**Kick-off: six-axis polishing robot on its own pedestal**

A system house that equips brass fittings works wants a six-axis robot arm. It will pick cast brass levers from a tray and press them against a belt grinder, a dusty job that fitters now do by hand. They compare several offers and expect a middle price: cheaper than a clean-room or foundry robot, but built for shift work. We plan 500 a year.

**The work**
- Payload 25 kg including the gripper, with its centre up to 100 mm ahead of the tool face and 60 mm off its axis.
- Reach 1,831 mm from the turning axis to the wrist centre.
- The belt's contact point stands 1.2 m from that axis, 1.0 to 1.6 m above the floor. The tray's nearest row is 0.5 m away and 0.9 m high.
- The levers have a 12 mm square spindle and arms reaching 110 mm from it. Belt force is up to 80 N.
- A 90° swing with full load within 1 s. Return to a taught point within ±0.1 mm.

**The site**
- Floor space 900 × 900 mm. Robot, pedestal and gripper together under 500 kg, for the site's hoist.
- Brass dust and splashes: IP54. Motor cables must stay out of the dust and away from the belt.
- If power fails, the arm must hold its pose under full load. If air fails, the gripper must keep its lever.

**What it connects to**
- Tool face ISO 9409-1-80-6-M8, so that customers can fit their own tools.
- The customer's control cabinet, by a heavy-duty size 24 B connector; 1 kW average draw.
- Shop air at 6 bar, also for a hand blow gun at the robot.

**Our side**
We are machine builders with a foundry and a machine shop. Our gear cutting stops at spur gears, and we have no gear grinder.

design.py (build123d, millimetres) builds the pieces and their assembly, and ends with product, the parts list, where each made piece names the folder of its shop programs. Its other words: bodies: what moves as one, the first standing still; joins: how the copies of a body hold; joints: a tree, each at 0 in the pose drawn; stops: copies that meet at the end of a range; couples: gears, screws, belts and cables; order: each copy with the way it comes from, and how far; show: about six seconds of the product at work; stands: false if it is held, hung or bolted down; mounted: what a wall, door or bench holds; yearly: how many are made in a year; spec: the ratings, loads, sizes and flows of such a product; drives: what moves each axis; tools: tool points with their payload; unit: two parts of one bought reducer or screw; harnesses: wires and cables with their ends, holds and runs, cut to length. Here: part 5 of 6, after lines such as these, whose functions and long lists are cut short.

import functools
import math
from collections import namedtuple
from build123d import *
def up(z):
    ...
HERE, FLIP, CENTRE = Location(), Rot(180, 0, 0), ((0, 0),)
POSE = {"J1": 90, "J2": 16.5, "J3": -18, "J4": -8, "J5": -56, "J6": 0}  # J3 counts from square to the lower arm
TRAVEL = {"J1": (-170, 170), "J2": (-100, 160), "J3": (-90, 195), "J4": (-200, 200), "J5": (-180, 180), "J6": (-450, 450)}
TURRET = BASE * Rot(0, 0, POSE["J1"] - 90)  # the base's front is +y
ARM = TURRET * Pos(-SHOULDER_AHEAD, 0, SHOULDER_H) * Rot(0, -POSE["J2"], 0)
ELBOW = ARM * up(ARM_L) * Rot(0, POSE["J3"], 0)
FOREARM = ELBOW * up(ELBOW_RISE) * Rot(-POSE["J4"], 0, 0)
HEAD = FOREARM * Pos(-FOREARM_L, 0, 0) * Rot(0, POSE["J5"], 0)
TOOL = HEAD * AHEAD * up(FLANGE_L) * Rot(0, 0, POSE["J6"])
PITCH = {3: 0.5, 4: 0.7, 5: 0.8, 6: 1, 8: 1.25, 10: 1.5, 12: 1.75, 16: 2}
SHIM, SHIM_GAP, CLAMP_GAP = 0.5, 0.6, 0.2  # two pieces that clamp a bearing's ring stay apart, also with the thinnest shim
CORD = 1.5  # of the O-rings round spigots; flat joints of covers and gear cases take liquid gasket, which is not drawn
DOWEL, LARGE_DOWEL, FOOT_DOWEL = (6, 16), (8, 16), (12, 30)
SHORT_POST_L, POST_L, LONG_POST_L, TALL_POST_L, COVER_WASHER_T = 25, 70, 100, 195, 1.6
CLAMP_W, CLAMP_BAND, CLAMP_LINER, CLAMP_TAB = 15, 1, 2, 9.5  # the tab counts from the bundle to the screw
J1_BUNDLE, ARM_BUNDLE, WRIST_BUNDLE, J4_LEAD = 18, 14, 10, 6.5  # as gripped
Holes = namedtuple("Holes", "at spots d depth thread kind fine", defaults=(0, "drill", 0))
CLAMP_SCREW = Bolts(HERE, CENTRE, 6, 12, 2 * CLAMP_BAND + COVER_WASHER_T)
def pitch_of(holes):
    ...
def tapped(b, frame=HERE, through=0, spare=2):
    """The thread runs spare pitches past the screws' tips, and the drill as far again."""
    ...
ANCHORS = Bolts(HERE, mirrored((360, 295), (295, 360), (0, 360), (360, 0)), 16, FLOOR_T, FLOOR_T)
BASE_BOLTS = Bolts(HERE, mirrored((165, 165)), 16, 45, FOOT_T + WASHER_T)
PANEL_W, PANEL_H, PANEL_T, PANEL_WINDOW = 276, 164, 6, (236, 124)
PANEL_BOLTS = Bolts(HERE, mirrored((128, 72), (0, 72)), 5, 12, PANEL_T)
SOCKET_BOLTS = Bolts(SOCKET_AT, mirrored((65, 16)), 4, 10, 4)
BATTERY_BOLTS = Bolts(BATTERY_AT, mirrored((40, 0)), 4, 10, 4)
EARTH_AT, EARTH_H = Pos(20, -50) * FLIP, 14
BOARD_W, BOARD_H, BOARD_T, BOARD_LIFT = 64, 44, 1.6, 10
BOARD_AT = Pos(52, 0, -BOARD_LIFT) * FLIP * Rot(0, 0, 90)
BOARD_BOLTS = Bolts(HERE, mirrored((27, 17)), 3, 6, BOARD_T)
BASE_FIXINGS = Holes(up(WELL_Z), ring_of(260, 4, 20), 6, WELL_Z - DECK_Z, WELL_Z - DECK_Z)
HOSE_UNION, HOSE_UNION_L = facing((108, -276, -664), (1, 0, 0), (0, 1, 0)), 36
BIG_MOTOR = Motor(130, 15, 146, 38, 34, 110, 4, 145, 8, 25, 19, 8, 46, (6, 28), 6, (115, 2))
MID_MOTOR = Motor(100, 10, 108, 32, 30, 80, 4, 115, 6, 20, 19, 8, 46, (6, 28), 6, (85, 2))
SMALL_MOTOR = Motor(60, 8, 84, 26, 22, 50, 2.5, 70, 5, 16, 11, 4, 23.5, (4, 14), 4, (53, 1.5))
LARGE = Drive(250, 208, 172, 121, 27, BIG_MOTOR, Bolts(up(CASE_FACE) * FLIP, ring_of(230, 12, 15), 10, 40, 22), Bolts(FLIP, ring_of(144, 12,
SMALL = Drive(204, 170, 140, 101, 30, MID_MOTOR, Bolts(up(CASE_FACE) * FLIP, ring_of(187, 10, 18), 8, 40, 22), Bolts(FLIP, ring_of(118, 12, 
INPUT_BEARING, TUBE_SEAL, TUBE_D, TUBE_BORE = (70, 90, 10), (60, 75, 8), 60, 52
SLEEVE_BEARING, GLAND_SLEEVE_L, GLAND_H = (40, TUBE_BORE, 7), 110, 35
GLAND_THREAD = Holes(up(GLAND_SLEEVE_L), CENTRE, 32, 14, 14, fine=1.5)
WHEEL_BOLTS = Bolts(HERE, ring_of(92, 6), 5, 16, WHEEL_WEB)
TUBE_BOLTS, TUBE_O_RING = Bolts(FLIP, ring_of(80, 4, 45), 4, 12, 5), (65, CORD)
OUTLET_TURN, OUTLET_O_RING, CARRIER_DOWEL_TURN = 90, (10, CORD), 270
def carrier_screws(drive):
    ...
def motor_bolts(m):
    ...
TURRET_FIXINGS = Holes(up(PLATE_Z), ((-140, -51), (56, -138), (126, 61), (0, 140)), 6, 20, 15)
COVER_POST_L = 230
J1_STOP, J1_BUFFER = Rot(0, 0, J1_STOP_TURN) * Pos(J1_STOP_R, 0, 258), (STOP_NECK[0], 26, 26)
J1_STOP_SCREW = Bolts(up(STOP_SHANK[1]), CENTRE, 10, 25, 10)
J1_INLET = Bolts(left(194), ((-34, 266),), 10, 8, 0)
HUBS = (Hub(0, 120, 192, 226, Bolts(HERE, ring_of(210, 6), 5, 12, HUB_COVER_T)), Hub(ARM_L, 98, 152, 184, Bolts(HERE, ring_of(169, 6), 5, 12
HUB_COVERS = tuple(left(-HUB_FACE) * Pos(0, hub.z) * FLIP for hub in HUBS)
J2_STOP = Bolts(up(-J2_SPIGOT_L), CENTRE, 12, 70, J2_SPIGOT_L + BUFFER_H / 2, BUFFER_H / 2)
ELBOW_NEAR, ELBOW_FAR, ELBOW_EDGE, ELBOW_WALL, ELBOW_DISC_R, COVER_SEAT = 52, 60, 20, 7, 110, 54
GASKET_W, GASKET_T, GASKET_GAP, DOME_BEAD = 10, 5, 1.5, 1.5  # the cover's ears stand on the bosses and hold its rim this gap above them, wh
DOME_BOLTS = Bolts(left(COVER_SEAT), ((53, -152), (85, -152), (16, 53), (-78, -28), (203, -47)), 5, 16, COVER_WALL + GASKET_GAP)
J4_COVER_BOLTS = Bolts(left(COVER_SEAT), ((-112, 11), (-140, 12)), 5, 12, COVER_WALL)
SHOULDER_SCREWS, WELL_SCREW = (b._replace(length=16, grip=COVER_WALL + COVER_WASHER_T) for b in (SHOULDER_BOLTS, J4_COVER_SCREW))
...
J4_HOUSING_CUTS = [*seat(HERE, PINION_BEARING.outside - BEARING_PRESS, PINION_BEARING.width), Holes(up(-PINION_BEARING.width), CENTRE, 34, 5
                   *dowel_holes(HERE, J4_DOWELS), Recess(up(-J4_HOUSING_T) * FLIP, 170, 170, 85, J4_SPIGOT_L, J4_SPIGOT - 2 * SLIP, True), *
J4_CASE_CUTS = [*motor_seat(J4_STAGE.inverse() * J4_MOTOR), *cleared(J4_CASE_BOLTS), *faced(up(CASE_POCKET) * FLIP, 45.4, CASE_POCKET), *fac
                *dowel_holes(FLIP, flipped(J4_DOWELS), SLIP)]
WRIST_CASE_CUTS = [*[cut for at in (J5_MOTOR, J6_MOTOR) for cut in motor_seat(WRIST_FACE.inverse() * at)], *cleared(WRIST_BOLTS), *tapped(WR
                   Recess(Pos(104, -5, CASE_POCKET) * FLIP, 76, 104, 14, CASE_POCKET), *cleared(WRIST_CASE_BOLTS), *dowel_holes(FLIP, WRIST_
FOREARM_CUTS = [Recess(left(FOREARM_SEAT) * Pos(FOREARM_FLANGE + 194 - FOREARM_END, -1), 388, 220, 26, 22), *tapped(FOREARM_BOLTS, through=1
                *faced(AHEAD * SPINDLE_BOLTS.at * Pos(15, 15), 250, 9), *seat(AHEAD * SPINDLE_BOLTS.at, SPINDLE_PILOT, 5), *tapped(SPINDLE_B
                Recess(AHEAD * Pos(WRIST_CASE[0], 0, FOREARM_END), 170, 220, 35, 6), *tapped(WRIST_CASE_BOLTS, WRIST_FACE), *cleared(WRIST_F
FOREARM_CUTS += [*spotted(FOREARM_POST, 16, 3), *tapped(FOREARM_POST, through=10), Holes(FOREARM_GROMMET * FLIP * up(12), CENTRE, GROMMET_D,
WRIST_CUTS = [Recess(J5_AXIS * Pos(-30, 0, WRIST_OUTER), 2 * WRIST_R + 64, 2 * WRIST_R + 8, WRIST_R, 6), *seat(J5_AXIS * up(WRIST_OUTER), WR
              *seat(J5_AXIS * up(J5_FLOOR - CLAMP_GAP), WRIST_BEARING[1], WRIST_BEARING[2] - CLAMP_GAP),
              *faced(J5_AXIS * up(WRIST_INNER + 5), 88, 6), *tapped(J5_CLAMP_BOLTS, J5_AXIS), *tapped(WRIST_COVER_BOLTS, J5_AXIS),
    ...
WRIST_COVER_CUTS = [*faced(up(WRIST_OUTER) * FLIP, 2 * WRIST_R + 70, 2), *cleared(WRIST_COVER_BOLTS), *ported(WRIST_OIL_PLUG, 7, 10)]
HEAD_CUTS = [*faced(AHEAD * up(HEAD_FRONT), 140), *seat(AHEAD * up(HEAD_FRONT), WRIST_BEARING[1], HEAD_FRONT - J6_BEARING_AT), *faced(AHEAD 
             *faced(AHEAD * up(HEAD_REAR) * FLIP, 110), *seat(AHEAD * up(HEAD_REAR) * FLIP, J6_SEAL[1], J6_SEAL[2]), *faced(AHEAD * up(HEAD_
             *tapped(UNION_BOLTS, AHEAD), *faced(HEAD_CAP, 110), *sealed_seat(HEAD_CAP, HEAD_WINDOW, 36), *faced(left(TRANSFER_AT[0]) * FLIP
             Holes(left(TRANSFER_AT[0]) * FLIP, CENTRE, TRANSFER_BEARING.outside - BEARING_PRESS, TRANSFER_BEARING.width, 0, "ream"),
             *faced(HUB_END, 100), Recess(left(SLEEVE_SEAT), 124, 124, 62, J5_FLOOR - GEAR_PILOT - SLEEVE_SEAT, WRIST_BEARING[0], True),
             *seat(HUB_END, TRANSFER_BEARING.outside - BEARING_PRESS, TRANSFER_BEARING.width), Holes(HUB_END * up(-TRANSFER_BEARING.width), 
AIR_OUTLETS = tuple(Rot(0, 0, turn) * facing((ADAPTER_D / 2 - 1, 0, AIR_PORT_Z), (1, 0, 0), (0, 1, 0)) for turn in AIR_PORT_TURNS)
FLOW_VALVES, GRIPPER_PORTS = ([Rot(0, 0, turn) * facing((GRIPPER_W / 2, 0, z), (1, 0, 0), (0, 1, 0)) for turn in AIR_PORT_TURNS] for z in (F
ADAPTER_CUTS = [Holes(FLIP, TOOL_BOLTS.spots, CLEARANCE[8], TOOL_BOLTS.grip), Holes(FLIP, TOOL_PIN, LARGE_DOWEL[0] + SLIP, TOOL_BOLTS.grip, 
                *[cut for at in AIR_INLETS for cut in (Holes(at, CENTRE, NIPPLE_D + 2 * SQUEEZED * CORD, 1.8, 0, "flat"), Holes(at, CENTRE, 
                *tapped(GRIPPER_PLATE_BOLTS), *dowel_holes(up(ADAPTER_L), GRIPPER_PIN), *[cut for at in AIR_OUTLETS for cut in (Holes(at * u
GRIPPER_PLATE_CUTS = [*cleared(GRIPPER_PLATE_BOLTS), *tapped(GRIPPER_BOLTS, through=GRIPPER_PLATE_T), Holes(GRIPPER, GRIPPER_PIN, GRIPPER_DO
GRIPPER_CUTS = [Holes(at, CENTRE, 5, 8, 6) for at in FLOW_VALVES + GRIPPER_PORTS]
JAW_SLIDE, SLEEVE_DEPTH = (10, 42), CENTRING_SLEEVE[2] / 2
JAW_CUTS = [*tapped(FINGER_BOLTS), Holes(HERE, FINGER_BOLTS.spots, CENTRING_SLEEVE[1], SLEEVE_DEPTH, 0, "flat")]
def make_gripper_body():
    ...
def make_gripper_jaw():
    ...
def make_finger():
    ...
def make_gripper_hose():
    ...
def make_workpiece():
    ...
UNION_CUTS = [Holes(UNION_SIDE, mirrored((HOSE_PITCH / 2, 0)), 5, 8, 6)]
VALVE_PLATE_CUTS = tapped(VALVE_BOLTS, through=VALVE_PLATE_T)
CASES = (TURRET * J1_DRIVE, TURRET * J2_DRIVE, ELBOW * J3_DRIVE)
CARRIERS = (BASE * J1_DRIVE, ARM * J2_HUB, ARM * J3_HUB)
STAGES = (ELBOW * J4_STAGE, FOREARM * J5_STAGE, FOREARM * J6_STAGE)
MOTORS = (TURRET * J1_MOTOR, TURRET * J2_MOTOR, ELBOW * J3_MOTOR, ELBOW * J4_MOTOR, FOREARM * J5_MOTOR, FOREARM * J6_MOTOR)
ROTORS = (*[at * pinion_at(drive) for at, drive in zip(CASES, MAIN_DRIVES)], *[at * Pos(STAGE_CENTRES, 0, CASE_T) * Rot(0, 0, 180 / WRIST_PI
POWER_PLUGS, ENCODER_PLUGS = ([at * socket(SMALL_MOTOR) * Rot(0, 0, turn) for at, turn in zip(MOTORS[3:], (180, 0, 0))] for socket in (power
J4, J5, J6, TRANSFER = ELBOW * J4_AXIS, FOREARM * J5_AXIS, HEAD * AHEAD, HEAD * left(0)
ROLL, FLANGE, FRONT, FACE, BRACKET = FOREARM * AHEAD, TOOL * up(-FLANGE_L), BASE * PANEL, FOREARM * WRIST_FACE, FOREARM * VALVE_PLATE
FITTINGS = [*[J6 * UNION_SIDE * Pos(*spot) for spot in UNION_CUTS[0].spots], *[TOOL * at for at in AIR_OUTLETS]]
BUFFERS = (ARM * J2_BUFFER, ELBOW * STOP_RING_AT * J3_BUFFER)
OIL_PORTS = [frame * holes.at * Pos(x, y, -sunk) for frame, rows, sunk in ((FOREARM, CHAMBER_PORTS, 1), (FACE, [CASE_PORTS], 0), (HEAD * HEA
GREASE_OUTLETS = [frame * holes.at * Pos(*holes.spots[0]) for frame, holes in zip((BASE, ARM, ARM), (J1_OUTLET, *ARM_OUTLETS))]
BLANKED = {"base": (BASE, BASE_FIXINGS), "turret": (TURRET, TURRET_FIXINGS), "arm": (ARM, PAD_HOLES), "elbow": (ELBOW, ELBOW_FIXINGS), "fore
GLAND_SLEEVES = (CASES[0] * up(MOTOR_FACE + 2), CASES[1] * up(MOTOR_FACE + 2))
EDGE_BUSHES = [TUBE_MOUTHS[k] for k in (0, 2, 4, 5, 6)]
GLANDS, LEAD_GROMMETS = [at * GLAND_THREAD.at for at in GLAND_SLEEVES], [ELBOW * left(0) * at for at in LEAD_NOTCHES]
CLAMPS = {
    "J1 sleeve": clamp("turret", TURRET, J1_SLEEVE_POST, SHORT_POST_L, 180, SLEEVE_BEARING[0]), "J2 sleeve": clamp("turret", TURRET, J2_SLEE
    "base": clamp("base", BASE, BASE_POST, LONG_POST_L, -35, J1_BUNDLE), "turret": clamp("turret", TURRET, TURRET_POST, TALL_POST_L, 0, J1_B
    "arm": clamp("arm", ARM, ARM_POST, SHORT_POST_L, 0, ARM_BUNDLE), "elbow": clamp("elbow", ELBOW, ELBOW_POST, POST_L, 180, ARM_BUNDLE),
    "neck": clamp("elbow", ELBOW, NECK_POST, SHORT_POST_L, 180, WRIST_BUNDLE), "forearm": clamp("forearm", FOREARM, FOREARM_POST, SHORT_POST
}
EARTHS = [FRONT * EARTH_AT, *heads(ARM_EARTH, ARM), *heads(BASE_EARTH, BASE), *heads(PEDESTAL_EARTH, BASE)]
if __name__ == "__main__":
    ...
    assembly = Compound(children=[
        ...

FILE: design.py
        *screws(GRIPPER_PLATE_BOLTS, TOOL),  # Gripper plate screw
        TOOL * GRIPPER * make_gripper_body(),  # Gripper body-1
        *screws(GRIPPER_BOLTS, TOOL),  # Gripper screw
        *[TOOL * GRIPPER * at * make_banjo(2) for at in FLOW_VALVES],  # Flow control valve
        *[TOOL * GRIPPER * at * make_banjo(1) for at in GRIPPER_PORTS],  # Elbow fitting
        *[TOOL * Rot(0, 0, turn) * make_gripper_hose() for turn in AIR_PORT_TURNS],  # Gripper hose
        *[TOOL * at * make_gripper_jaw() for at in FINGERS],  # Gripper jaw
        *[TOOL * at * Pos(x, y, -SLEEVE_DEPTH) * make_sleeve(*CENTRING_SLEEVE, 0.4) for at in FINGERS for x, y in FINGER_BOLTS.spots],  # Centring sleeve
        *[TOOL * at * make_finger() for at in FINGERS],  # Finger
        *screws(FINGER_BOLTS, *[TOOL * at for at in FINGERS]),  # Finger screw
        TOOL * FINGERS[0] * up(FINGER_L) * make_workpiece(),  # Workpiece-1
    ])


# ================================================================ the product
def point(at, x=0.0, y=0.0, z=0.0):
    return [round(v, 3) for v in (at * Pos(x, y, z)).position]


def way(at, x=0.0, y=0.0, z=0.0):
    return [round(v, 6) for v in ((at * Pos(x, y, z)).position - at.position).normalized()]


def names(piece, count=1, batch=0):
    return [f"{piece}-{batch * count + k + 1}" for k in range(count)]


def thread(d, z0, z1, male=True, fine=0):
    return {"male": male, "d": d, "pitch": fine or PITCH[d], "from": [0, 0, z0], "to": [0, 0, z1]}


def threads(cuts):
    return [{"male": False, "d": c.d, "pitch": pitch_of(c), "from": point(c.at, x, y), "to": point(c.at, x, y, -c.thread)} for c in cuts if isinstance(c, Holes) and c.thread for x, y in c.spots]


def bought(name, material, finish, grams, tapped_holes=(), **more):
    return {"bought": name, "material": material, "finish": finish, "grams": grams, **({"threads": list(tapped_holes)} if tapped_holes else {}), **more}


YELLOW, BLACK, GREY, IVORY = "#f2dc0a paint", "#1b1b1d paint", "#35353a paint", "#e6dfd0 paint"
STEEL, GEAR_STEEL, CAST_ALLOY, BAR_ALLOY = "mild steel S235", "case-hardening steel 16MnCr5", "aluminium A356", "aluminium 6061-T6"
MADE = {
    "Floor plate": (STEEL, IVORY), "Column": (STEEL, IVORY), "Top plate": (STEEL, IVORY, TOP_PLATE_CUTS),
    "Base": ("cast iron", BLACK, [*BASE_CUTS, *BASE_JIG_CUTS, BASE_FIXINGS]), "Connector panel": (STEEL, BLACK, PANEL_CUTS), "Battery board": ("FR4", "green"),
    "Turret": ("cast iron", YELLOW, [*TURRET_CUTS, TURRET_FIXINGS]), "Shoulder cover": ("ABS", "#f5e20c plastic"),
    "Large centre gear": (GEAR_STEEL, "steel"), "Elbow centre gear": (GEAR_STEEL, "steel"), "Main pinion": (GEAR_STEEL, "steel"), "Cable tube": ("steel C45", "blackened steel"),
    "Lower arm": (CAST_ALLOY, YELLOW, ARM_CUTS + ARM_JIG_CUTS), "Lower hub cover": ("aluminium 5052-H32", YELLOW), "Upper hub cover": ("aluminium 5052-H32", YELLOW),
    "Elbow housing": (CAST_ALLOY, YELLOW, [*ELBOW_CUTS, *J4_SEAT_CUTS, *ELBOW_JIG_CUTS, ELBOW_FIXINGS, CONDUIT_FOOT]), "Elbow cover": ("ABS", "#f5e20c plastic"), "J4 motor cover": ("ABS", "#262428 plastic"), "Cable guide": ("aluminium 5052-H32", "#9a98a8 paint"),
    "J4 nose ring": (BAR_ALLOY, YELLOW), "J4 rear cover": (BAR_ALLOY, YELLOW, REAR_COVER_CUTS), "J4 spindle": ("alloy steel 42CrMo4", "blackened steel", SPINDLE_CUTS), "J4 cable tube": ("steel C45", "blackened steel"),
    "J4 pinion housing": (BAR_ALLOY, "aluminium", J4_HOUSING_CUTS), "J4 gear case": (BAR_ALLOY, "aluminium", J4_CASE_CUTS),
    "Wrist pinion": (GEAR_STEEL, "steel"), "Wrist gear": (GEAR_STEEL, "steel"), "Bearing spacer": ("steel C45", "steel"), "Bearing retainer": ("steel C45", "blackened steel"),
    "Forearm": (CAST_ALLOY, YELLOW, FOREARM_CUTS), "Forearm cover": (CAST_ALLOY, YELLOW), "Wrist gear case": (BAR_ALLOY, GREY, [*WRIST_CASE_CUTS, CASE_PORTS]),
    "Wrist housing": (CAST_ALLOY, GREY, WRIST_CUTS + CHAMBER_PORTS), "Wrist cover": (CAST_ALLOY, GREY, WRIST_COVER_CUTS), "J5 clamp ring": ("steel C45", "steel"),
    "Wrist head": (CAST_ALLOY, GREY, HEAD_CUTS), "Head cap": (BAR_ALLOY, GREY, [HEAD_PORTS]), "J6 retainer": (BAR_ALLOY, GREY), "J6 cable tube": ("steel C45", "blackened steel"),
    "Tool flange": ("alloy steel 42CrMo4", "blackened steel", TOOL_FLANGE_CUTS), "Valve plate": (STEEL, "zinc steel", VALVE_PLATE_CUTS),
    "Tool adapter": (BAR_ALLOY, "aluminium", ADAPTER_CUTS), "Finger": ("tool steel O1", "steel"),
    "J5 seal sleeve": ("bearing steel 100Cr6", "ground steel"), "Gripper plate": (BAR_ALLOY, "aluminium", GRIPPER_PLATE_CUTS),
    "J1 stop pin": ("alloy steel 42CrMo4", "blackened steel", tapped(J1_STOP_SCREW)), "J3 stop ring": ("structural steel S355", "blackened steel", STOP_RING_CUTS),
    "J2 buffer core": ("alloy steel 42CrMo4", "zinc steel"), "J3 buffer core": ("alloy steel 42CrMo4", "zinc steel"), "Gland sleeve": (BAR_ALLOY, "aluminium", [GLAND_THREAD]),
}
CAP_SCREWS = {
    "Base bolt": BASE_BOLTS, "Panel screw": PANEL_BOLTS, "Socket screw": SOCKET_BOLTS, "Battery box screw": BATTERY_BOLTS, "Board screw": BOARD_BOLTS,
    "Large case screw": LARGE.case_bolts, "Large carrier screw": carrier_screws(LARGE), "Elbow case screw": STOP_RING_BOLTS, "Elbow carrier screw": carrier_screws(SMALL),
    "Centre gear screw": WHEEL_BOLTS, "Cable tube screw": TUBE_BOLTS, "Large motor screw": motor_bolts(BIG_MOTOR), "Elbow motor screw": motor_bolts(MID_MOTOR), "Wrist motor screw": motor_bolts(SMALL_MOTOR),
    "Shoulder cover screw": SHOULDER_SCREWS, "J2 buffer screw": J2_STOP, "J3 buffer screw": J3_STOP, "Hub cover screw": HUBS[0].bolts, "Elbow cover screw": DOME_BOLTS, "J4 cover screw": J4_COVER_BOLTS, "J4 cover well screw": WELL_SCREW,
    "Cable guide screw": GUIDE_BOLTS, "Nose ring screw": NOSE_BOLTS, "Rear cover screw": REAR_BOLTS, "Spindle screw": SPINDLE_BOLTS, "J4 ring gear screw": J4_RING_BOLTS,
    "Pinion housing screw": J4_HOUSING_BOLTS, "J4 gear case screw": J4_CASE_BOLTS, "Forearm cover screw": FOREARM_BOLTS, "Wrist unit screw": WRIST_CASE_BOLTS, "Wrist housing screw": WRIST_BOLTS,
    "Bearing retainer screw": RETAINER_BOLTS, "Wrist cover screw": WRIST_COVER_BOLTS, "J5 clamp ring screw": J5_CLAMP_BOLTS, "J5 ring gear screw": J5_RING_BOLTS, "Head cap screw": HEAD_CAP_BOLTS,
    "J6 retainer screw": J6_RETAINER_BOLTS, "Flange screw": FLANGE_BOLTS, "Valve plate screw": VALVE_PLATE_BOLTS, "Valve screw": VALVE_BOLTS, "Adapter screw": TOOL_BOLTS,
    "Rotary union screw": UNION_BOLTS, "Gripper screw": GRIPPER_BOLTS, "Finger screw": FINGER_BOLTS, "Forearm flange screw": WRIST_FLANGE_BOLTS, "Gripper plate screw": GRIPPER_PLATE_BOLTS,
    "J1 stop screw": J1_STOP_SCREW, "Clamp screw": CLAMP_SCREW,
}
# Thread lock also seals the wrist motors' screws, whose holes open into the gear case.
THREAD_LOCKED = ("Cable guide screw", "Valve plate screw", "Valve screw", "Bearing retainer screw", "Centre gear screw", "Cable tube screw", "Wrist motor screw", "Spindle screw", "J4 ring gear screw",
                 "J5 ring gear screw", "J5 clamp ring screw", "Flange screw", "Rotary union screw", "Finger screw", "Pinion housing screw", "J2 buffer screw", "J3 buffer screw", "Gripper plate screw",
                 "J1 stop screw", "Clamp screw")


def o_ring_piece(size):
    return bought("O-ring %g x %g, NBR 70" % size, "rubber NBR", "black rubber", round(0.003 * sum(size) * size[1] ** 2, 2))


def reducer_pieces(size, name, drive, grams):
    parts = ("reducer case", "reducer carrier", "reducer input", "main bearing outer ring", "main bearing inner ring")
    holes = ((), threads(carrier_cuts(drive)), threads(INPUT_CUTS), (), ())
    return {**{f"{size} {part}": bought(name, "steel", "blackened steel" if part.endswith("case") else "ground steel", g, t) for part, g, t in zip(parts, grams, holes)},
            f"{size} reducer seal": bought(name, "rubber FKM", "black rubber", 70), f"{size} case O-ring": o_ring_piece(case_o_ring(drive)), f"{size} carrier O-ring": o_ring_piece(carrier_o_ring(drive))}


def motor_pieces(size, name, m, grams):
    return {f"{size} motor stator": bought(name, "steel", BLACK, grams[0]), f"{size} motor rotor": bought(name, "steel", "ground steel", grams[1], [thread(m.end, -m.reach, 2.4 * m.end - m.reach, False)]),
            f"{size} motor brake": bought(name, "steel", BLACK, grams[2]), f"{size} motor encoder": bought(name, "PBT-GF30", "#b3140f plastic", grams[3]), f"{size} motor O-ring": o_ring_piece(m.o_ring)}


def bearing_pieces(piece, name, grams):
    return {f"{piece} {ring} ring": bought(name, "bearing steel", "ground steel", g) for ring, g in zip(("outer", "inner"), grams)}


def seal_piece(size, grams):
    return bought("rotary shaft seal %d x %d x %d, type AS, fkm" % size, "rubber FKM", "black rubber", grams)


def post_piece(length, d=6, stud=10, top=0):
    name = f"male-female standoff M{d} x {length} + {stud} with hexagon foot" + f", tapped M{top}" * bool(top)
    return bought(name + ", steel", "steel", "zinc steel", round(0.0155 * d * d * length), [thread(d, 0, -stud), thread(top or d, length, length - 2 * (top or d), False)])


def clamp_pieces(piece, d):
    name = f"rubber-lined steel cable clamp DIN 3016-1, {d} x {CLAMP_W}, for M6"
    return {f"{piece} band": bought(name, "steel", "zinc steel", round(6 + 0.37 * d)), f"{piece} liner": bought(name, "rubber EPDM", "black rubber", round(0.14 * d, 1))}


def end_screw_piece(d):
    return bought(f"flanged shaft-end screw M{d} x {2 * d}, thread lock", "steel", "blackened steel", 3 * d - 9, [thread(d, 0, -2 * d)])

def hypoid_pieces(joint, h, grams):
    # The shop cannot cut hypoid or bevel teeth, so a gear works makes these pairs
    name = (f"{joint} hypoid gear pair {h.starts}:{h.teeth}, axial module {h.module:g}, 20 degrees, offset {abs(h.offset)}, {'left' if h.offset < 0 else 'right'}-hand pinion, "
            "16MnCr5 carburised to 60 HRC, ground and lapped together")
    return {f"{joint} ring gear": bought(name, "steel", "ground steel", grams[0]),
            f"{joint} hypoid pinion": bought(name, "steel", "ground steel", grams[1], [thread(LOCK_NUT[0], STAGE_WHEEL.length - 0.5, STAGE_WHEEL.length + 5.5, fine=1)])}


POST_NAMES = {SHORT_POST_L: "Short cable post", POST_L: "Elbow cable post", LONG_POST_L: "Long cable post", TALL_POST_L: "Turret cable post"}
CLAMP_NAMES = {SLEEVE_BEARING[0]: "Sleeve clamp", J1_BUNDLE: "Large cable clamp", ARM_BUNDLE: "Cable clamp", WRIST_BUNDLE: "Small cable clamp"}
UNION_NAME = "pneumatic rotary union, two passages M5, flanged, long shaft, 10 bar"
CONNECTOR_NAME = ("heavy-duty connector set 24 B: bulkhead housing with locking levers, hood with glands M32 and M20, frame with two leading earth contacts and screen bar, "
                  "six crimp modules: twice 4 x 40 A, 6 x 16 A and 12 x 10 A at 250 V, twice 25 x 4 A at 50 V")
GUN_NAME = "air blow gun with bent nozzle and quick coupling"
GRIPPER_NAME = "parallel gripper with double-acting pneumatic cylinder, bore 63, jaws coupled by a rack set, 13 mm a jaw, 1500 N at 6 bar, spring-closed without air"
PIECES = {
    **{name: {"folder": name.lower().replace(" ", "_"), "material": material, "finish": finish, **({"threads": threads(cuts[0])} if cuts else {})} for name, (material, finish, *cuts) in MADE.items()},
    **{name: {"bought": f"ISO4762 M{b.d}x{b.length}" + " with thread lock" * (name in THREAD_LOCKED), "finish": "blackened steel"} for name, b in CAP_SCREWS.items()},
    **reducer_pieces("Large", "hollow cycloidal reducer, 27 to 1, 1470 N m rated, 3675 N m peak, with angular-contact main bearings", LARGE, (5300, 11700, 900, 380, 340)),
    **reducer_pieces("Elbow", "hollow cycloidal reducer, 30 to 1, 590 N m rated, 1470 N m peak, with angular-contact main bearings", SMALL, (2900, 6400, 900, 310, 280)),
    **motor_pieces("Large", "AC servo motor 3 kW, 15 N m, to 4500 rpm, 200 V, 20 A, with 18 N m spring brake, absolute encoder and FKM oil seal; shaft to order, 19 x 46 with key 6", BIG_MOTOR, (6200, 2600, 2000, 300)),
    **motor_pieces("Elbow", "AC servo motor 2 kW, 6.4 N m, to 5000 rpm, 200 V, 11 A, with 8 N m spring brake, absolute encoder and FKM oil seal; shaft to order, 19 x 46 with key 6", MID_MOTOR, (3000, 1300, 1000, 200)),
    **motor_pieces("Wrist", "AC servo motor 600 W, 1.91 N m, to 6000 rpm, 200 V, 4.2 A, with 1.9 N m spring brake, absolute encoder and FKM oil seal; shaft to order, 11 x 23.5 with key 4", SMALL_MOTOR, (1130, 450, 380, 80)),
    **bearing_pieces("Input bearing", "thin section bearing 70 x 90 x 10, radial, 12 kN", (75, 60)),
    **bearing_pieces("J4 bearing", "crossed roller bearing 100 x 150 x 20, split outer ring, 50.9 kN", (820, 630)),
    **bearing_pieces("Wrist bearing", "crossed roller bearing 70 x 100 x 13, split outer ring, 27.7 kN", (200, 150)),
    **bearing_pieces("Pinion bearing", "taper roller bearing 30203, 17 x 40 x 13.25, 19 kN", (25, 50)), **bearing_pieces("Transfer bearing", "taper roller bearing 32905, 25 x 42 x 12, 18 kN", (24, 40)),
    **{piece: bought("shim ring %g x %g x %g, steel, chosen at assembly from 0.2 to 0.8" % (*size, SHIM), "steel", "steel", round(0.003 * (size[1] ** 2 - size[0] ** 2), 1))
       for piece, size in (("Pinion shim", PINION_SHIM), ("Transfer shim", TRANSFER_SHIM), ("Wrist shim", WRIST_GEAR_SHIM), ("J4 shim", J4_GEAR_SHIM), ("J6 retainer shim", J6_COVER_SHIM), ("Nose ring shim", J4_COVER_SHIM))},
    "Transfer spacer": bought("spacer sleeve %d x %d x %d, steel, chosen at assembly for the bearings' preload" % TRANSFER_SPACER, "steel", "ground steel", 22),
    "Preload spacer": bought("spacer sleeve %d x %d x %g, steel, chosen at assembly for the bearings' preload" % PRELOAD_SPACER, "steel", "ground steel", 125),
    "Wrist gear spacer": bought("spacer sleeve %d x %d x %g, steel" % GEAR_SPACER, "steel", "ground steel", 10),
    **{f"{piece} O-ring": o_ring_piece((d, CORD)) for piece, d in (("Cable tube", TUBE_O_RING[0]), ("Nose ring", J4_BEARING[1]), ("Rear cover", BARREL_BORE), ("Pinion housing", J4_SPIGOT), ("Head cap", HEAD_WINDOW), ("Air", NIPPLE_D), ("Grease outlet", OUTLET_O_RING[0]),
                                                                  ("Tool flange", FLANGE_O_RING[0]))},
    **hypoid_pieces("J4", J4_HYPOID, (1980, 120)), **hypoid_pieces("J5", J5_HYPOID, (1130, 255)), **hypoid_pieces("J6", J6_HYPOID, (580, 290)),
    "J6 bevel pinion": bought("ground bevel pinion shaft, module 2, 33 teeth, spline 6 x 21 x 25, case-hardened", "steel", "ground steel", 490, [thread(8, TRANSFER_END, TRANSFER_END - 20, False)]),
    "J6 bevel gear": bought("ground bevel gear, module 2, 44 teeth, case-hardened", "steel", "ground steel", 550, threads(tapped(FLANGE_BOLTS))),
    "Tube seal": seal_piece(TUBE_SEAL, 22), "J4 seal": seal_piece(J4_SEAL, 90), "Wrist seal": seal_piece(WRIST_SEAL, 22), "J6 rear seal": seal_piece(J6_SEAL, 18),
    **{piece: bought("parallel key DIN 6885 A %d x %d x %d" % (w, w, length), "steel", "steel", round(0.007 * w * w * length))
       for piece, (w, length) in (("Main pinion key", BIG_MOTOR.key), ("Wrist pinion key", SMALL_MOTOR.key), ("Wrist gear key", WHEEL_KEY))},
    "Main pinion screw": end_screw_piece(6), "Wrist pinion screw": end_screw_piece(4), "J6 ring gear screw": end_screw_piece(8),
    "Lock nut": bought("self-locking slotted bearing nut M%dx1, %d x %d" % LOCK_NUT, "steel", "steel", 9, [thread(LOCK_NUT[0], 0, LOCK_NUT[2], False, 1)]),  # preloads a pinion's bearings
    **{piece: {"bought": "ISO2338 %dx%d" % size} for piece, size in (("Dowel", DOWEL), ("Tool dowel", LARGE_DOWEL), ("Carrier dowel", LARGE_DOWEL), ("Foot dowel", FOOT_DOWEL), ("Gripper dowel", GRIPPER_DOWEL))},
    "Cover post": post_piece(COVER_POST_L, 8, 12), "Turret cable post": post_piece(TALL_POST_L, 8, 12, CLAMP_SCREW.d), "Long cable post": post_piece(LONG_POST_L, 8, 12, CLAMP_SCREW.d),
    "Short cable post": post_piece(SHORT_POST_L), "Elbow cable post": post_piece(POST_L), "J4 cover post": post_piece(POST_L), "Board standoff": post_piece(BOARD_LIFT, 3, PANEL_T),
    **{name: entry for d, piece in CLAMP_NAMES.items() for name, entry in clamp_pieces(piece, d).items()}, "Clamp washer": {"bought": "ISO7089 M6", "finish": "blackened steel"},
    **bearing_pieces("Sleeve bearing", "thin section bearing %d x %d x %d, radial, 3.4 kN, sealed both sides (61808-2RS)" % SLEEVE_BEARING, (18, 15)),
    **{f"{axis} gland": bought(f"split cable gland M32x1.5 with slit seal for a bundle of {d}, IP67", "PA6", "black plastic", 32, [thread(GLAND_THREAD.d, 0, -10, fine=GLAND_THREAD.fine)]) for axis, d in (("J1", J1_BUNDLE), ("J2", ARM_BUNDLE))},
    **{piece: bought(f"{kind} conduit fitting NW17, M25x1.5 with thread sealant, IP66", "PA6", "#4c5260 plastic", grams, [thread(CONDUIT_FOOT.d, 0, -9, fine=CONDUIT_FOOT.fine)])
       for piece, kind, grams in (("Conduit fitting", "straight", 12), ("Swept conduit fitting", "swivelling 90 degree swept", 24))},
    "Wrist conduit": bought("polyurethane protective conduit 20 x 17, unslit", "TPU", "#5a6c8e plastic", 12, flexible=True, tube=CONDUIT_D),
    "Lead grommet": bought("slit slide-in grommet for a notch 16 x 16, lead 6.5", "rubber EPDM", "black rubber", 4),
    "Elbow cover gasket": bought(f"self-adhesive closed-cell sponge strip {GASKET_W} x {GASKET_T}, 750 long", "EPDM foam", "black rubber", 4),
    "J3 buffer nut": {"bought": "ISO4032 M12", "finish": "zinc steel"},
    "Floor anchor": bought("chemical floor anchor M16 with washer and nut", "steel", "blackened steel", 90), "Base washer": {"bought": "ISO7089 M16", "finish": "blackened steel"},
    "Shoulder cover washer": {"bought": "ISO7089 M8", "finish": "blackened steel"}, "J4 cover washer": {"bought": "ISO7089 M6", "finish": "blackened steel"},
    "Eye bolt": bought("eye bolt DIN580 M10, 230 kg, steel C15E, zinc-plated", "steel", "zinc steel", 110, [thread(10, 0, -17)]),
    "Lubricant plug": bought("screw plug M10x1 with captive FKM seal, hexagon socket 5", "steel", "blackened steel", 8, [thread(10, 0, -8, fine=1)]),
    **{piece: bought("taper screw plug DIN906 M10x1, steel, hexagon socket 5", "steel", "blackened steel", 4, [thread(10, 0, -8, fine=1)]) for piece in ("Grease outlet plug", "Wrist oil plug")},
    "Blanking screw": {"bought": "ISO4026 M6x6 with thread sealant", "finish": "blackened steel"},
    **{f"{size} carrier washer": bought("hardened washer %g x %g x %g, steel, 300 HV" % drive.washer, "steel", "blackened steel", grams) for size, drive, grams in (("Large", LARGE, 6.3), ("Elbow", SMALL, 3.6))},
    **{piece: bought("polyurethane buffer tube %g x %g, %g long, 90 Shore A" % size, "polyurethane rubber", "#3a3634 rubber", grams) for piece, size, grams in (("Buffer", BUFFER, 31), ("J1 buffer", J1_BUFFER, 7))},
    "Port cap": bought("push-in blanking cap for a 56 hole", "rubber NBR", "#2e2a2a rubber", 16),
    "Edge bush": bought(f"nylon insulating bush for a {TUBE_BORE} bore", "PA6", "black plastic", 5),
    "Grommet": bought("push-in membrane grommet 22 x 9", "rubber NBR", "black rubber", 3), "Tie mount": bought("self-adhesive cable tie mount 28 x 28", "PA6", "white plastic", 2),
    "Base socket": bought(CONNECTOR_NAME, "aluminium", "#8c8c8e paint", 380),
    "Connection plug": bought(CONNECTOR_NAME, "aluminium", "#8c8c8e paint", 520),
    "Wrist power plug": bought("sealed right-angle servo motor plug, 6 poles, 250 V, 8 A, IP67", "PBT-GF30", "black plastic", 14),
    "Wrist encoder plug": bought("sealed right-angle encoder plug, 6 poles and screen, IP67", "PBT-GF30", "black plastic", 4),
    "Tool signal socket": bought("front-mounted panel receptacle for M12 plugs, 4-pole, 4 A, solder cups", "brass", "nickel", 30, [thread(16, 0, -ELBOW_WALL, fine=1.5)]),
    "Battery box": bought("panel battery box with lid, 4 x AA, 6 V, leads", "ABS", "#2a2a2c plastic", 140),
    "Air inlet": bought("push-in bulkhead tee M12x1, for hoses 8 and 6", "brass", "nickel", 45, [thread(12, 0, -10, fine=1)]), "Breather": bought("sintered breather M6", "brass", "nickel", 14, [thread(6, 0, -6)]),
    "Earth stud": bought("earth stud M6 with nut and serrated washer", "brass", "brass", 14, [thread(6, 0, -PANEL_T)]),
    "Gun peg": bought("hanging peg M5 x 52 with head", "steel", "blackened steel", 38, [thread(5, 0, -6)]),
    "Blow gun": bought(GUN_NAME, "acetal (POM)", "#6fcf45 plastic", 120), "Blow gun nozzle": bought(GUN_NAME, "steel", "nickel", 15), "Blow gun coupling": bought(GUN_NAME, "steel", "nickel", 90),
    **{piece: bought(f"coiled polyurethane air hose 8 x 5, {metres} m", "TPU", "#f03c1e plastic", 36 * metres, flexible=True, tube=8) for piece, metres in (("Supply hose", 4), ("Blow gun hose", 3))},
    "Hose union": bought("push-in straight union for hose 8", "PBT-GF30", "black plastic", 7),
    "Gripper hose": bought("coiled polyurethane air hose 6 x 4", "TPU", "#f03c1e plastic", 15, flexible=True, tube=6),
    "Rotary union housing": bought(UNION_NAME, "aluminium", GREY, 260, threads(UNION_CUTS)), "Rotary union shaft": bought(UNION_NAME, "aluminium", "aluminium", 220),
    "Push-in fitting": bought("push-in fitting M5, hose 6", "brass", "nickel", 6, [thread(5, 0, -4)]),
    "Elbow fitting": bought("push-in swivel elbow fitting M5, hose 6", "brass", "nickel", 9, [thread(5, 0, -4)]),
    "Flow control valve": bought("in-line one-way flow control valve with lock nut, push-in for hose 6, on an M5 mounting stud", "brass", "nickel", 14, [thread(5, 0, -4)]),
    "Gripper valve": bought("pneumatic solenoid valve 5/2, spring return, with push-in elbows, silencers and suppressor diode, 24 V DC 3 W", "aluminium", "#70789c paint", 160),
    "Gripper body": bought(GRIPPER_NAME, "aluminium", "#57534e paint", 2100, threads(GRIPPER_CUTS)), "Gripper jaw": bought(GRIPPER_NAME, "steel", "blackened steel", 220, threads(JAW_CUTS)),
    "Centring sleeve": bought("gripper finger centring sleeve %g x %g h6 x %g, hardened steel" % CENTRING_SLEEVE, "steel", "ground steel", 2.7),
    "Workpiece": bought("cast brass lever, to be polished", "brass", "brass", 1100, prop=True),
}

# The order of assembly; each step also says on which body its pieces ride, and what they are pressed into.
BODIES, JOINS = {"base": []}, [["Column-1", "Floor plate-1", "weld"], ["Top plate-1", "Column-1", "weld"]]  # MIG fillets


def put(at, travel, into=None, join="press", **riding):
    """A step that comes from +z of at, or from -z if travel is negative."""
    for body, copies in riding.items():
        BODIES.setdefault(body, []).extend(copies)
    copies = [copy for batch in riding.values() for copy in batch]
    JOINS.extend([copy, into, join] for copy in next(iter(riding.values())) if into)
    return {"put": copies, "from": way(at, z=travel), "travel": abs(travel)}


def bolt(body, piece, frame, batch=0):
    b = CAP_SCREWS[piece]
    return put(frame * b.at, b.length + b.sink + 2, **{body: names(piece, len(b.spots), batch)})


def bearing(piece, k, at, travel, housing, outer, inner):
    return put(at, travel, housing, **{outer: [f"{piece} outer ring-{k}"], inner: [f"{piece} inner ring-{k}"]})


def group(name, at, travel, first, *steps):
    return [{"group": name, "steps": [{"put": first["put"]}, *steps]}, {"put": ["@" + name], "from": way(at, z=travel), "travel": abs(travel)}]


UNITS = (("Large", 0), ("Large", 1), ("Elbow", 0), ("Wrist", 0), ("Wrist", 1), ("Wrist", 2))  # size and batch of each axis
MOTOR_BODIES = ("turret", "turret", "elbow", "elbow", "forearm", "forearm")


def part(k, piece, count=1):
    return names(f"{UNITS[k][0]} {piece}", count, UNITS[k][1])


def motor_steps(k):
    body, rotor, pinion, at = MOTOR_BODIES[k], f"J{k + 1} rotor", ("Main pinion", "Wrist pinion")[k // 3], ROTORS[k]
    return [*group(f"J{k + 1} motor", at, 60 if k < 3 else 32,
                   put(at, 1, **{body: part(k, "motor stator") + part(k, "motor brake") + part(k, "motor encoder"), rotor: part(k, "motor rotor")}),
                   put(at * Rot(0, 90, 0), 8, **{rotor: names(pinion + " key", 1, k % 3)}), put(at, -42, **{rotor: names(pinion, 1, k % 3)}), put(at, -16, **{rotor: names(pinion + " screw", 1, k % 3)}),
                   put(at, -60, **{body: part(k, "motor O-ring")})),
            bolt(body, f"{UNITS[k][0]} motor screw", MOTORS[k], UNITS[k][1])]


def reducer_steps(k, housing, output):
    """The reducer comes with its input shaft loose. The dowel is pressed while the carrier's back is bare, and the bearing while the shaft stands on its own end."""
    body, sleeve, at = MOTOR_BODIES[k], f"J{k + 1} input", CASES[k]
    JOINS.append([f"Input bearing inner ring-{k + 1}", *part(k, "reducer input"), "press"])
    return [put(at, -70, housing, **{body: names("Tube seal", 1, k)}),
            *group(f"J{k + 1} reducer", at, -80,
                   put(at, 1, **{body: part(k, "reducer case") + part(k, "main bearing outer ring", 2) + part(k, "reducer seal"), output: part(k, "reducer carrier") + part(k, "main bearing inner ring", 2)}),
                   put(at, -15, *part(k, "reducer carrier"), **{output: names("Carrier dowel", 1, k)}),
                   *group(f"J{k + 1} input shaft", at, 30, put(at, 1, **{sleeve: part(k, "reducer input")}),
                          put(at, 35, **{sleeve: part(k, "centre gear")}), bolt(sleeve, "Centre gear screw", at, k), bearing("Input bearing", k + 1, at, 15, None, body, sleeve)),
                   put(at, -15, **{output: names("Cable tube O-ring", 1, k)}), put(at, -135, **{output: names("Cable tube", 1, k)}), bolt(output, "Cable tube screw", at, k),
                   *[put(EDGE_BUSHES[n], 12, f"Cable tube-{k + 1}", "glue", **{output: names("Edge bush", 1, n)}) for n in ((k,) if k < 2 else (2, 3))],
                   put(at, 75, **{body: part(k, "case O-ring")}), put(at, -15, **{output: part(k, "carrier O-ring") + names("Grease outlet O-ring", 1, k)})),
            *([put(at, -50, elbow=["J3 stop ring-1"])] if body == "elbow" else []), bolt(body, f"{UNITS[k][0]} case screw", at, UNITS[k][1])]


def carrier_steps(k, body):
    return [put(CARRIERS[k], -20, **{body: part(k, "carrier washer", 12)}), bolt(body, f"{UNITS[k][0]} carrier screw", CARRIERS[k], UNITS[k][1]),
            put(GREASE_OUTLETS[k], 30, **{body: names("Grease outlet plug", 1, k)})]


def buffer_steps(k, body):
    at, core = BUFFERS[k], f"J{k + 2} buffer core-1"
    return [put(at, 40, **{body: [core]}), put(at, 25, core, "glue", **{body: names("Buffer", 1, k)}), bolt(body, f"J{k + 2} buffer screw", at)]


def clamp_copy(name, size, kinds, part=""):
    """The name of a clamp's post, band or liner: they are counted among those of their size."""
    own = getattr(CLAMPS[name], size)
    return f"{kinds[own]}{part}-{[key for key, c in CLAMPS.items() if getattr(c, size) == own].index(name) + 1}"


def post_step(name, travel):
    return put(CLAMPS[name].post, travel, **{CLAMPS[name].body: [clamp_copy(name, "length", POST_NAMES)]})


def clamp_steps(name, at, travel):
    c, k = CLAMPS[name], list(CLAMPS).index(name)
    steps = [put(at, travel, **{c.body: [clamp_copy(name, "d", CLAMP_NAMES, part) for part in (" band", " liner")]}),
             put(c.at, 10, **{c.body: names("Clamp washer", 1, k)}), bolt(c.body, "Clamp screw", c.at, k)]
    window = {"path": [[0, 0, -14], [30, -50, 0], [0, 0, 60], [0, -170, 0]]} if name == "base" else {}  # through the panel's opening
    return [{**step, **window} for step in steps]


def sleeve_steps(k, output):
    name, at, sleeve = f"J{k + 1} sleeve", GLAND_SLEEVES[k], f"Gland sleeve-{k + 1}"
    JOINS.append([f"Sleeve bearing inner ring-{k + 1}", sleeve, "glue"])  # removable retaining compound, which also seals the seat
    JOINS.append([clamp_copy(name, "d", CLAMP_NAMES, " liner"), sleeve, "clamp"])
    return [bearing("Sleeve bearing", k + 1, at, 12, f"Cable tube-{k + 1}", output, "turret"), post_step(name, 14), put(at, 14, turret=[sleeve]), *clamp_steps(name, at, 45)]


def blanking(body):
    frame, holes = BLANKED[body]
    return put(frame * holes.at, 10, **{body: names("Blanking screw", 4, list(BLANKED).index(body))})


def wheel_steps(k):
    body, at = f"J{k + 4} pinion", STAGES[k]
    return [put(at * Rot(0, 90, 0), 5, **{body: names("Wrist gear key", 1, k)}), put(at, 22, **{body: names("Wrist gear", 1, k)}), put(at, 8, **{body: names("Lock nut", 1, k)})]


def screwed_in(step, k, travel):
    """A hypoid pinion turns with the lead of its thread as it enters the ring's teeth."""
    h, along = HYPOIDS[k], way(STAGES[k], z=1)
    return {**step, "path": [[length * v for v in along] for length in (28, travel)], "lead": math.copysign(math.pi * h.module * h.starts, h.offset), "at": point(STAGES[k])}


def pinion_steps(k):
    body, housing, at = f"J{k + 4} pinion", MOTOR_BODIES[k + 3], STAGES[k]
    steps = [put(at, 1, **{body: [f"J{k + 4} hypoid pinion-1"]}), put(at, 120, **{body: names("Pinion shim", 1, k)}), bearing("Pinion bearing", 2 * k + 1, at, 120, None, housing, body)]
    if k:
        steps += [put(at, 110, **{body: [f"Preload spacer-{k}"]}), put(at, 110, forearm=[f"Bearing spacer-{k}"]), bearing("Pinion bearing", 2 * k + 2, at, 45, None, housing, body),
                  put(at, 30, **{body: [f"Wrist gear spacer-{k}"]})]
    built, fitted = group(f"J{k + 4} pinion shaft", at, 1, *steps)
    return [built, screwed_in(fitted, k, 135 if k else 30)]


ORDER = [
    {"put": ["Floor plate-1"]}, put(HERE, 30, base=["Column-1"]), put(HERE, 30, base=["Top plate-1"]), put(HERE, 20, base=names("Floor anchor", len(ANCHORS.spots))),
    put(HERE, 20, "Top plate-1", base=names("Foot dowel", 2)), put(HERE, 10, base=["Earth stud-4"]),
    *group("waist", HERE, 40, put(HERE, 1, turret=["Turret-1"]), blanking("turret"), *reducer_steps(0, "Turret-1", "base"),
           put(HERE, -65, turret=["J1 stop pin-1"]), bolt("turret", "J1 stop screw", TURRET), put(HERE, -30, "J1 stop pin-1", "glue", turret=["J1 buffer-1"]),
           *group("base", HERE, -80, put(HERE, 1, base=["Base-1"]), blanking("base")), *carrier_steps(0, "base"), post_step("base", 160), put(HERE, -160, base=["Earth stud-3"])),
    # The turret still turns freely here, and is swung aside to torque each base bolt from above.
    *[{**put(HERE, 1, base=names(piece, 2, k)), "path": [[0, 0, 50], [side * 160, 0, 0]]} for piece in ("Base washer", "Base bolt") for k, side in enumerate((-1, 1))],
    *motor_steps(0), *reducer_steps(1, "Turret-1", "arm"), *motor_steps(1),
    *sleeve_steps(0, "base"), *sleeve_steps(1, "arm"), post_step("turret", 20), put(HERE, 20, turret=[*names("Cover post", 3), *names("Eye bolt", 2)]), put(TURRET * J1_INLET.at, 12, turret=names("Lubricant plug", 2)),
    *group("lower arm", CARRIERS[1], -50, put(HERE, 1, arm=["Lower arm-1"]), blanking("arm"), *buffer_steps(0, "arm")),
    *carrier_steps(1, "arm"),
    *group("elbow", CARRIERS[2], 30, put(HERE, 1, elbow=["Elbow housing-1"]), blanking("elbow"), *reducer_steps(2, "Elbow housing-1", "arm"), *motor_steps(2),
           *buffer_steps(1, "elbow"), put(BUFFERS[1], -20, elbow=["J3 buffer nut-1"]), put(CASES[2], -20, elbow=["Lubricant plug-4"]),
           put(CASES[2], 85, elbow=["Lubricant plug-3"]), post_step("elbow", 85), post_step("neck", 85)),
    *carrier_steps(2, "arm"), post_step("arm", 110), put(CARRIERS[1], 110, arm=["Earth stud-2"]),
    bearing("J4 bearing", 1, J4, 30, None, "elbow", "forearm"), put(J4, 10, elbow=["Nose ring shim-1", "Nose ring O-ring-1"]),
    put(J4, 10, elbow=["J4 nose ring-1"]), bolt("elbow", "Nose ring screw", J4), put(J4, 20, "J4 nose ring-1", elbow=["J4 seal-1"]),
    *group("forearm", J4, 190, put(J4, 1, forearm=["Forearm-1"]), blanking("forearm"), put(J4, -10, forearm=["J4 spindle-1"]), bolt("forearm", "Spindle screw", ROLL), put(J4, -25, "J4 spindle-1", forearm=["J4 cable tube-1"]),
           put(J4, -12, "J4 cable tube-1", "glue", forearm=["Edge bush-5"])),
    put(J4, -125, forearm=["J4 shim-1"]), put(J4, -125, forearm=["J4 ring gear-1"]), bolt("forearm", "J4 ring gear screw", ROLL), put(J4, -20, elbow=["Rear cover O-ring-1"]),
    *group("J4 rear cover", J4, -25, put(J4, 1, elbow=["J4 rear cover-1"]), put(J4, 12, "J4 rear cover-1", elbow=["Tube seal-4"]), put(J4, -12, elbow=names("Lubricant plug", 2, 2))),
    bolt("elbow", "Rear cover screw", J4),
    *pinion_steps(0),
    *group("J4 pinion housing", STAGES[0], 55, put(HERE, 1, elbow=["J4 pinion housing-1"]), put(STAGES[0], -20, elbow=["Pinion housing O-ring-1"]), put(STAGES[0], 12, "J4 pinion housing-1", elbow=names("Dowel", 2))),
    bolt("elbow", "Pinion housing screw", STAGES[0]), bearing("Pinion bearing", 2, STAGES[0], 35, "J4 pinion housing-1", "elbow", "J4 pinion"), *wheel_steps(0),
    put(STAGES[0], 25, elbow=["J4 gear case-1"]), bolt("elbow", "J4 gear case screw", STAGES[0]), *motor_steps(3),
    put(ROLL, 12, "Forearm-1", forearm=names("Dowel", 2, 2)),
    *group("wrist unit", ROLL, 145, put(HERE, 1, forearm=["Wrist housing-1"]), put(J5, -15, "Wrist housing-1", forearm=["Wrist seal-1"]), bearing("Wrist bearing", 1, J5, 75, None, "forearm", "head"),
           put(J5, 60, forearm=["J5 clamp ring-1"]), bolt("forearm", "J5 clamp ring screw", J5),
           *group("wrist head", J5, -60, put(HERE, 1, head=["Wrist head-1"]), put(J5, 25, "Wrist head-1", head=["J5 seal sleeve-1"]),
                  bearing("Transfer bearing", 1, J5, -125, "Wrist head-1", "head", "transfer"), put(J5, 25, transfer=["Transfer spacer-1"]),
                  bearing("Transfer bearing", 2, J5, 15, "Wrist head-1", "head", "transfer"), put(J5, -120, transfer=["Transfer shim-1"]), put(J5, -175, transfer=["J6 bevel pinion-1"]),
                  put(J5, -10, head=["Head cap O-ring-1"]), put(J5, -10, head=["Head cap-1"]), bolt("head", "Head cap screw", HEAD * HEAD_CAP), put(J6, -12, "Wrist head-1", head=["J6 rear seal-1"]),
                  *group("J6 shaft", J6, 120, put(J6, 1, flange=["J6 bevel gear-1"]), put(J6, -20, "J6 bevel gear-1", flange=["J6 cable tube-1"]), put(J6, 15, flange=["Wrist shim-2"]),
                         bearing("Wrist bearing", 2, J6, 15, None, "head", "flange"), put(J6, 10, flange=["Tool flange O-ring-1"])),
                  put(J6, 10, head=["J6 retainer shim-1"]), put(J6, 10, head=["J6 retainer-1"]), bolt("head", "J6 retainer screw", J6), put(J6, 10, "J6 retainer-1", head=["Wrist seal-2"]), put(J6, 20, flange=["Tool flange-1"]), bolt("flange", "Flange screw", FLANGE)),
           put(J5, 65, head=["Wrist shim-1"], transfer=["Transfer shim-2"]), put(J5, 65, head=["J5 ring gear-1"]), bolt("head", "J5 ring gear screw", TRANSFER),
           put(J5, 65, transfer=["J6 ring gear-1"]), put(J5, 50, transfer=["J6 ring gear screw-1"]),
           *pinion_steps(1), *pinion_steps(2), put(FACE, 30, forearm=["Bearing retainer-1"]), bolt("forearm", "Bearing retainer screw", FACE), *wheel_steps(1), *wheel_steps(2),
           put(FACE, 12, "Wrist housing-1", forearm=names("Dowel", 2, 1)), put(FACE, 25, forearm=["Wrist gear case-1"]), bolt("forearm", "Wrist housing screw", FACE), *motor_steps(4), *motor_steps(5),
           put(J5, 10, forearm=["Wrist cover-1"]), bolt("forearm", "Wrist cover screw", J5), put(J5, 15, forearm=["Lubricant plug-7"]),
           *[put(at, 12, **{"head" if k > 3 else "forearm": names("Wrist oil plug", 1, k)}) for k, at in enumerate(OIL_PORTS)]),
    bolt("forearm", "Wrist unit screw", FACE), bolt("forearm", "Forearm flange screw", FACE), post_step("forearm", 95),
    put(BRACKET, 10, forearm=["Valve plate-1"]), bolt("forearm", "Valve plate screw", BRACKET), put(BRACKET, 10, forearm=["Gripper valve-1"]), bolt("forearm", "Valve screw", BRACKET),
    put(CASES[2], 10, elbow=["Cable guide-1"]), bolt("elbow", "Cable guide screw", ELBOW), put(CASES[2], 70, elbow=["J4 cover post-1"]),
    put(ELBOW * CONDUIT_FOOT.at, 12, elbow=["Conduit fitting-1"]), put(J4, -12, elbow=["Swept conduit fitting-1"]), {"put": put(J4, 1, elbow=["Wrist conduit-1"])["put"], "in_place": "threaded"},
    put(CASES[2], 135, "Elbow housing-1", "glue", elbow=["Elbow cover gasket-1"]),
    put(FOREARM, 10, "Forearm-1", "glue", forearm=["Tie mount-4"]), put(FOREARM * FOREARM_GROMMET, 12, "Forearm-1", "snap", forearm=["Grommet-1"]), put(ELBOW * TOOL_SOCKET, 14, elbow=["Tool signal socket-1"]),
    # The harness is threaded here, and clamped with each axis at the middle of its travel.
    *[put(at, 14, turret=[f"J{k} gland-1"]) for k, at in enumerate(GLANDS, 1)],
    *[step for name, c in list(CLAMPS.items())[2:] for step in clamp_steps(name, c.at, 15)],
    put(CASES[2], 20, "Elbow cover gasket-1", "glue", elbow=["Lead grommet-1"]), put(CASES[2], 20, "Elbow housing-1", "glue", elbow=["Lead grommet-2"]),
    put(CARRIERS[1], 14, "Lower arm-1", "snap", arm=names("Port cap", 3)),
    put(POWER_PLUGS[0], 10, elbow=["Wrist power plug-1"]), put(ENCODER_PLUGS[0], 10, elbow=["Wrist encoder plug-1"]),
    *[{**put(at, 1, forearm=[f"Wrist encoder plug-{k}"]), "path": [[3.5 * v for v in way(at, z=1)], [30 * v for v in way(at, y=1)], [30 * v for v in way(FOREARM, z=1)], [60 * v for v in way(J5, z=1)]]}
      for k, at in enumerate(ENCODER_PLUGS[1:], 2)], put(J5, 40, forearm=["Wrist power plug-2", "Wrist power plug-3"]),
    *group("connector panel", FRONT, 70, put(FRONT, 1, base=["Connector panel-1"]), put(FRONT, 65, base=["Base socket-1", "Battery box-1", "Air inlet-1", "Breather-1", "Gun peg-1"]),
           bolt("base", "Socket screw", FRONT), bolt("base", "Battery box screw", FRONT), put(FRONT, -8, base=[*names("Board standoff", 4), "Earth stud-1"]), put(FRONT, -10, base=["Battery board-1"]), bolt("base", "Board screw", FRONT * BOARD_AT)),
    bolt("base", "Panel screw", FRONT),
    put(TOOL, 12, "Tool flange-1", flange=["Tool dowel-1"]),
    *group("adapter", TOOL, 20, put(TOOL, 1, flange=["Tool adapter-1"]), put(TOOL, -5, flange=names("Air O-ring", 2))), bolt("flange", "Adapter screw", TOOL),
    put(J6, -150, head=["Rotary union housing-1"], flange=["Rotary union shaft-1"]), bolt("head", "Rotary union screw", J6), put(FITTINGS[0], 60, head=names("Push-in fitting", 2)),
    put(TOOL, 12, "Tool adapter-1", flange=["Gripper dowel-1"]), put(TOOL, 25, flange=["Gripper plate-1"]), bolt("flange", "Gripper plate screw", TOOL),
    put(TOOL, 10, flange=["Gripper body-1"], jaw=["Gripper jaw-1"], **{"other jaw": ["Gripper jaw-2"]}), bolt("flange", "Gripper screw", TOOL),
    *[put(TOOL * AIR_OUTLETS[k], 8, flange=[f"Push-in fitting-{k + 3}", f"Flow control valve-{k + 1}", f"Elbow fitting-{k + 1}"]) for k in (0, 1)],
    *[step for k, body in enumerate(("jaw", "other jaw")) for step in (put(TOOL, 5, **{body: names("Centring sleeve", 2, k)}), put(TOOL, 10, **{body: names("Finger", 1, k)}), bolt(body, "Finger screw", TOOL, k))],
    {"put": put(TOOL, 1, flange=names("Gripper hose", 2))["put"], "in_place": "threaded"}, put(TOOL, 30, jaw=["Workpiece-1"]),
    put(CARRIERS[1], -10, arm=["Lower hub cover-1", "Upper hub cover-1"]), *[bolt("arm", "Hub cover screw", ARM * at, k) for k, at in enumerate(HUB_COVERS)],
    put(HERE, 280, turret=["Shoulder cover-1"]), put(HERE, 50, turret=names("Shoulder cover washer", 3)), bolt("turret", "Shoulder cover screw", TURRET),
    put(CASES[2], 110, elbow=["Elbow cover-1"]), bolt("elbow", "Elbow cover screw", ELBOW),

    put(CASES[2], 170, elbow=["J4 motor cover-1"]), bolt("elbow", "J4 cover screw", ELBOW), put(CASES[2], 100, elbow=["J4 cover washer-1"]), bolt("elbow", "J4 cover well screw", ELBOW),
    put(J5, 20, forearm=["Forearm cover-1"]), bolt("forearm", "Forearm cover screw", FOREARM),
    put(FRONT, 10, "Column-1", "glue", base=names("Tie mount", 3)), put(FRONT, 20, "Base socket-1", "snap", base=["Connection plug-1"]),
    {**put(FRONT, 30, base=["Blow gun-1", "Blow gun nozzle-1", "Blow gun coupling-1"]), "path": [[0, 0, GUN_DROP], [0, -30, 0]]},
    {"put": ["Supply hose-1"], "in_place": "threaded"}, put(HOSE_UNION, 18, base=["Hose union-1"]), {"put": ["Blow gun hose-1"], "in_place": "threaded"},
]
JOINS += [["Supply hose-1", "Air inlet-1", "press"], ["Supply hose-1", "Hose union-1", "press"], ["Blow gun hose-1", "Hose union-1", "press"], ["Blow gun hose-1", "Blow gun coupling-1", "press"], ["Blow gun-1", "Gun peg-1", "rests"],
          ["Wrist conduit-1", "Conduit fitting-1", "press"], ["Wrist conduit-1", "Swept conduit fitting-1", "press"],
          *[[f"Gripper hose-{k}", end, "press"] for k in (1, 2) for end in (f"Push-in fitting-{k + 2}", f"Flow control valve-{k}")],
          *[[f"Pinion bearing inner ring-{2 * k + 1}", f"J{k + 4} hypoid pinion-1", "press"] for k in range(3)], ["Pinion bearing outer ring-1", "J4 pinion housing-1", "press"]]  # k5 behind the head; the other ring slides under the lock nut


def hinge(name, on, moves, at, z=0.0):
    limits = {"range": [end - POSE[name] for end in TRAVEL[name]]} if name in TRAVEL else {}
    return {"name": name, "type": "hinge", "on": on, "moves": moves, "at": point(at, z=z), "axis": way(at, z=1), **limits}


def stage_couple(k, follows, wheel, ratio):
    return {"follows": f"J{k + 1} rotor", "drive": follows, "ratio": ratio, "between": [*names(("Main pinion", "Wrist pinion")[k // 3], 1, k % 3), *wheel]}


# Ratios: J1 and J2 121, J3 112, J4 and J5 61, J6 42. Torque at the joint, rated and peak, and speed.
# J1 to J3 pass 80%. At friction 0.1 the single-start pairs of J4 and J5 pass 60% with their spur stages, which makes 70 N m and 210 at three times the motor's torque; J6 passes 68%, 54 N m.
# The controller caps the peaks of J1, for the lower arm's life, and of J4 and J5, for their pinions' roots.
RATINGS = ((1450, 2400, 210), (1450, 3600, 210), (570, 1450, 265), (62, 120, 420), (62, 120, 420), (40, 110, 720))


# ================================================================ wiring
# Rails, all from the controller cabinet through the base socket unless said otherwise; its stop chain cuts motor power and drops the brakes.
#   Motors: 200 V three-phase from one servo amplifier each; J1 and J2 20 A (4 mm2), J3 11 A (AWG14), J4 to J6 4.2 A (AWG20), each with earth.
#   Earth: from the socket's two leading frame contacts to studs on the panel, base, pedestal and lower arm; turret, elbow and forearm through their motors' flanges.
#   Brakes: 24 V DC from the brake outputs, 0.3 to 0.9 A each, in the motor's power plug.
#   Encoders: 5 V, 0.15 A and one serial pair each, whose screen ends on the socket's screen bar; 6 V backup from the battery box through the battery board.
#   Gripper valve: 24 V DC, 0.13 A from a robot output. Spare tool signals: 24 V, tied up under the elbow.
#   Air: 6 bar from the shop line to the inlet tee, and on to the blow gun and the gripper valve, which grips while it has no current.
# The base socket's poles: 1 to 8 for 40 A, 9 to 14 for 16 A, 15 to 26 for 10 A, 27 to 76 for signals; 77 and 78 are the frame's earth contacts.
# The harness is made of fine-stranded PTFE wires and pairs that slide on each other and on the hose in a loose braid. It is clamped on both sides of each joint, with the axis
# at the middle of its travel, and passes nothing tight in between. J1 to J3 twist their free lengths by 180 degrees a metre each way, and J4 its thin wires by 265.
def plug(on, by, at, **more):
    """An end whose plug or wire leaves along z of at."""
    row = list(Vector(way(at, z=1)).cross(Vector(more["exit"]))) if "exit" in more else way(at, x=1)
    return {"on": on, "by": by, "at": point(at), "out": way(at, z=1), "row": row, **more}


def earth_ring(stud, turn, lift=0):
    at = EARTHS[stud - 1] * Rot(0, 0, turn)
    return {"on": f"Earth stud-{stud}", "by": "ring M6", "at": point(at, z=EARTH_H + lift), "out": way(at, x=1), "row": way(at, z=1)}


def tie(copy, frame, spot, along):
    return {"tie": copy, "at": point(frame, *spot), "along": way(frame, *along)}


def gripped(copy, at, along):
    return {"by": copy, "at": point(at), "along": way(at, *along), "after": copy}


def led(frame, *spots):
    return [point(frame, *spot) for spot in spots]


def sleeved(*via, cover="braid"):
    return {"via": list(via), "cover": cover}


AXIS_MOTORS = (BIG_MOTOR, BIG_MOTOR, MID_MOTOR, SMALL_MOTOR, SMALL_MOTOR, SMALL_MOTOR)
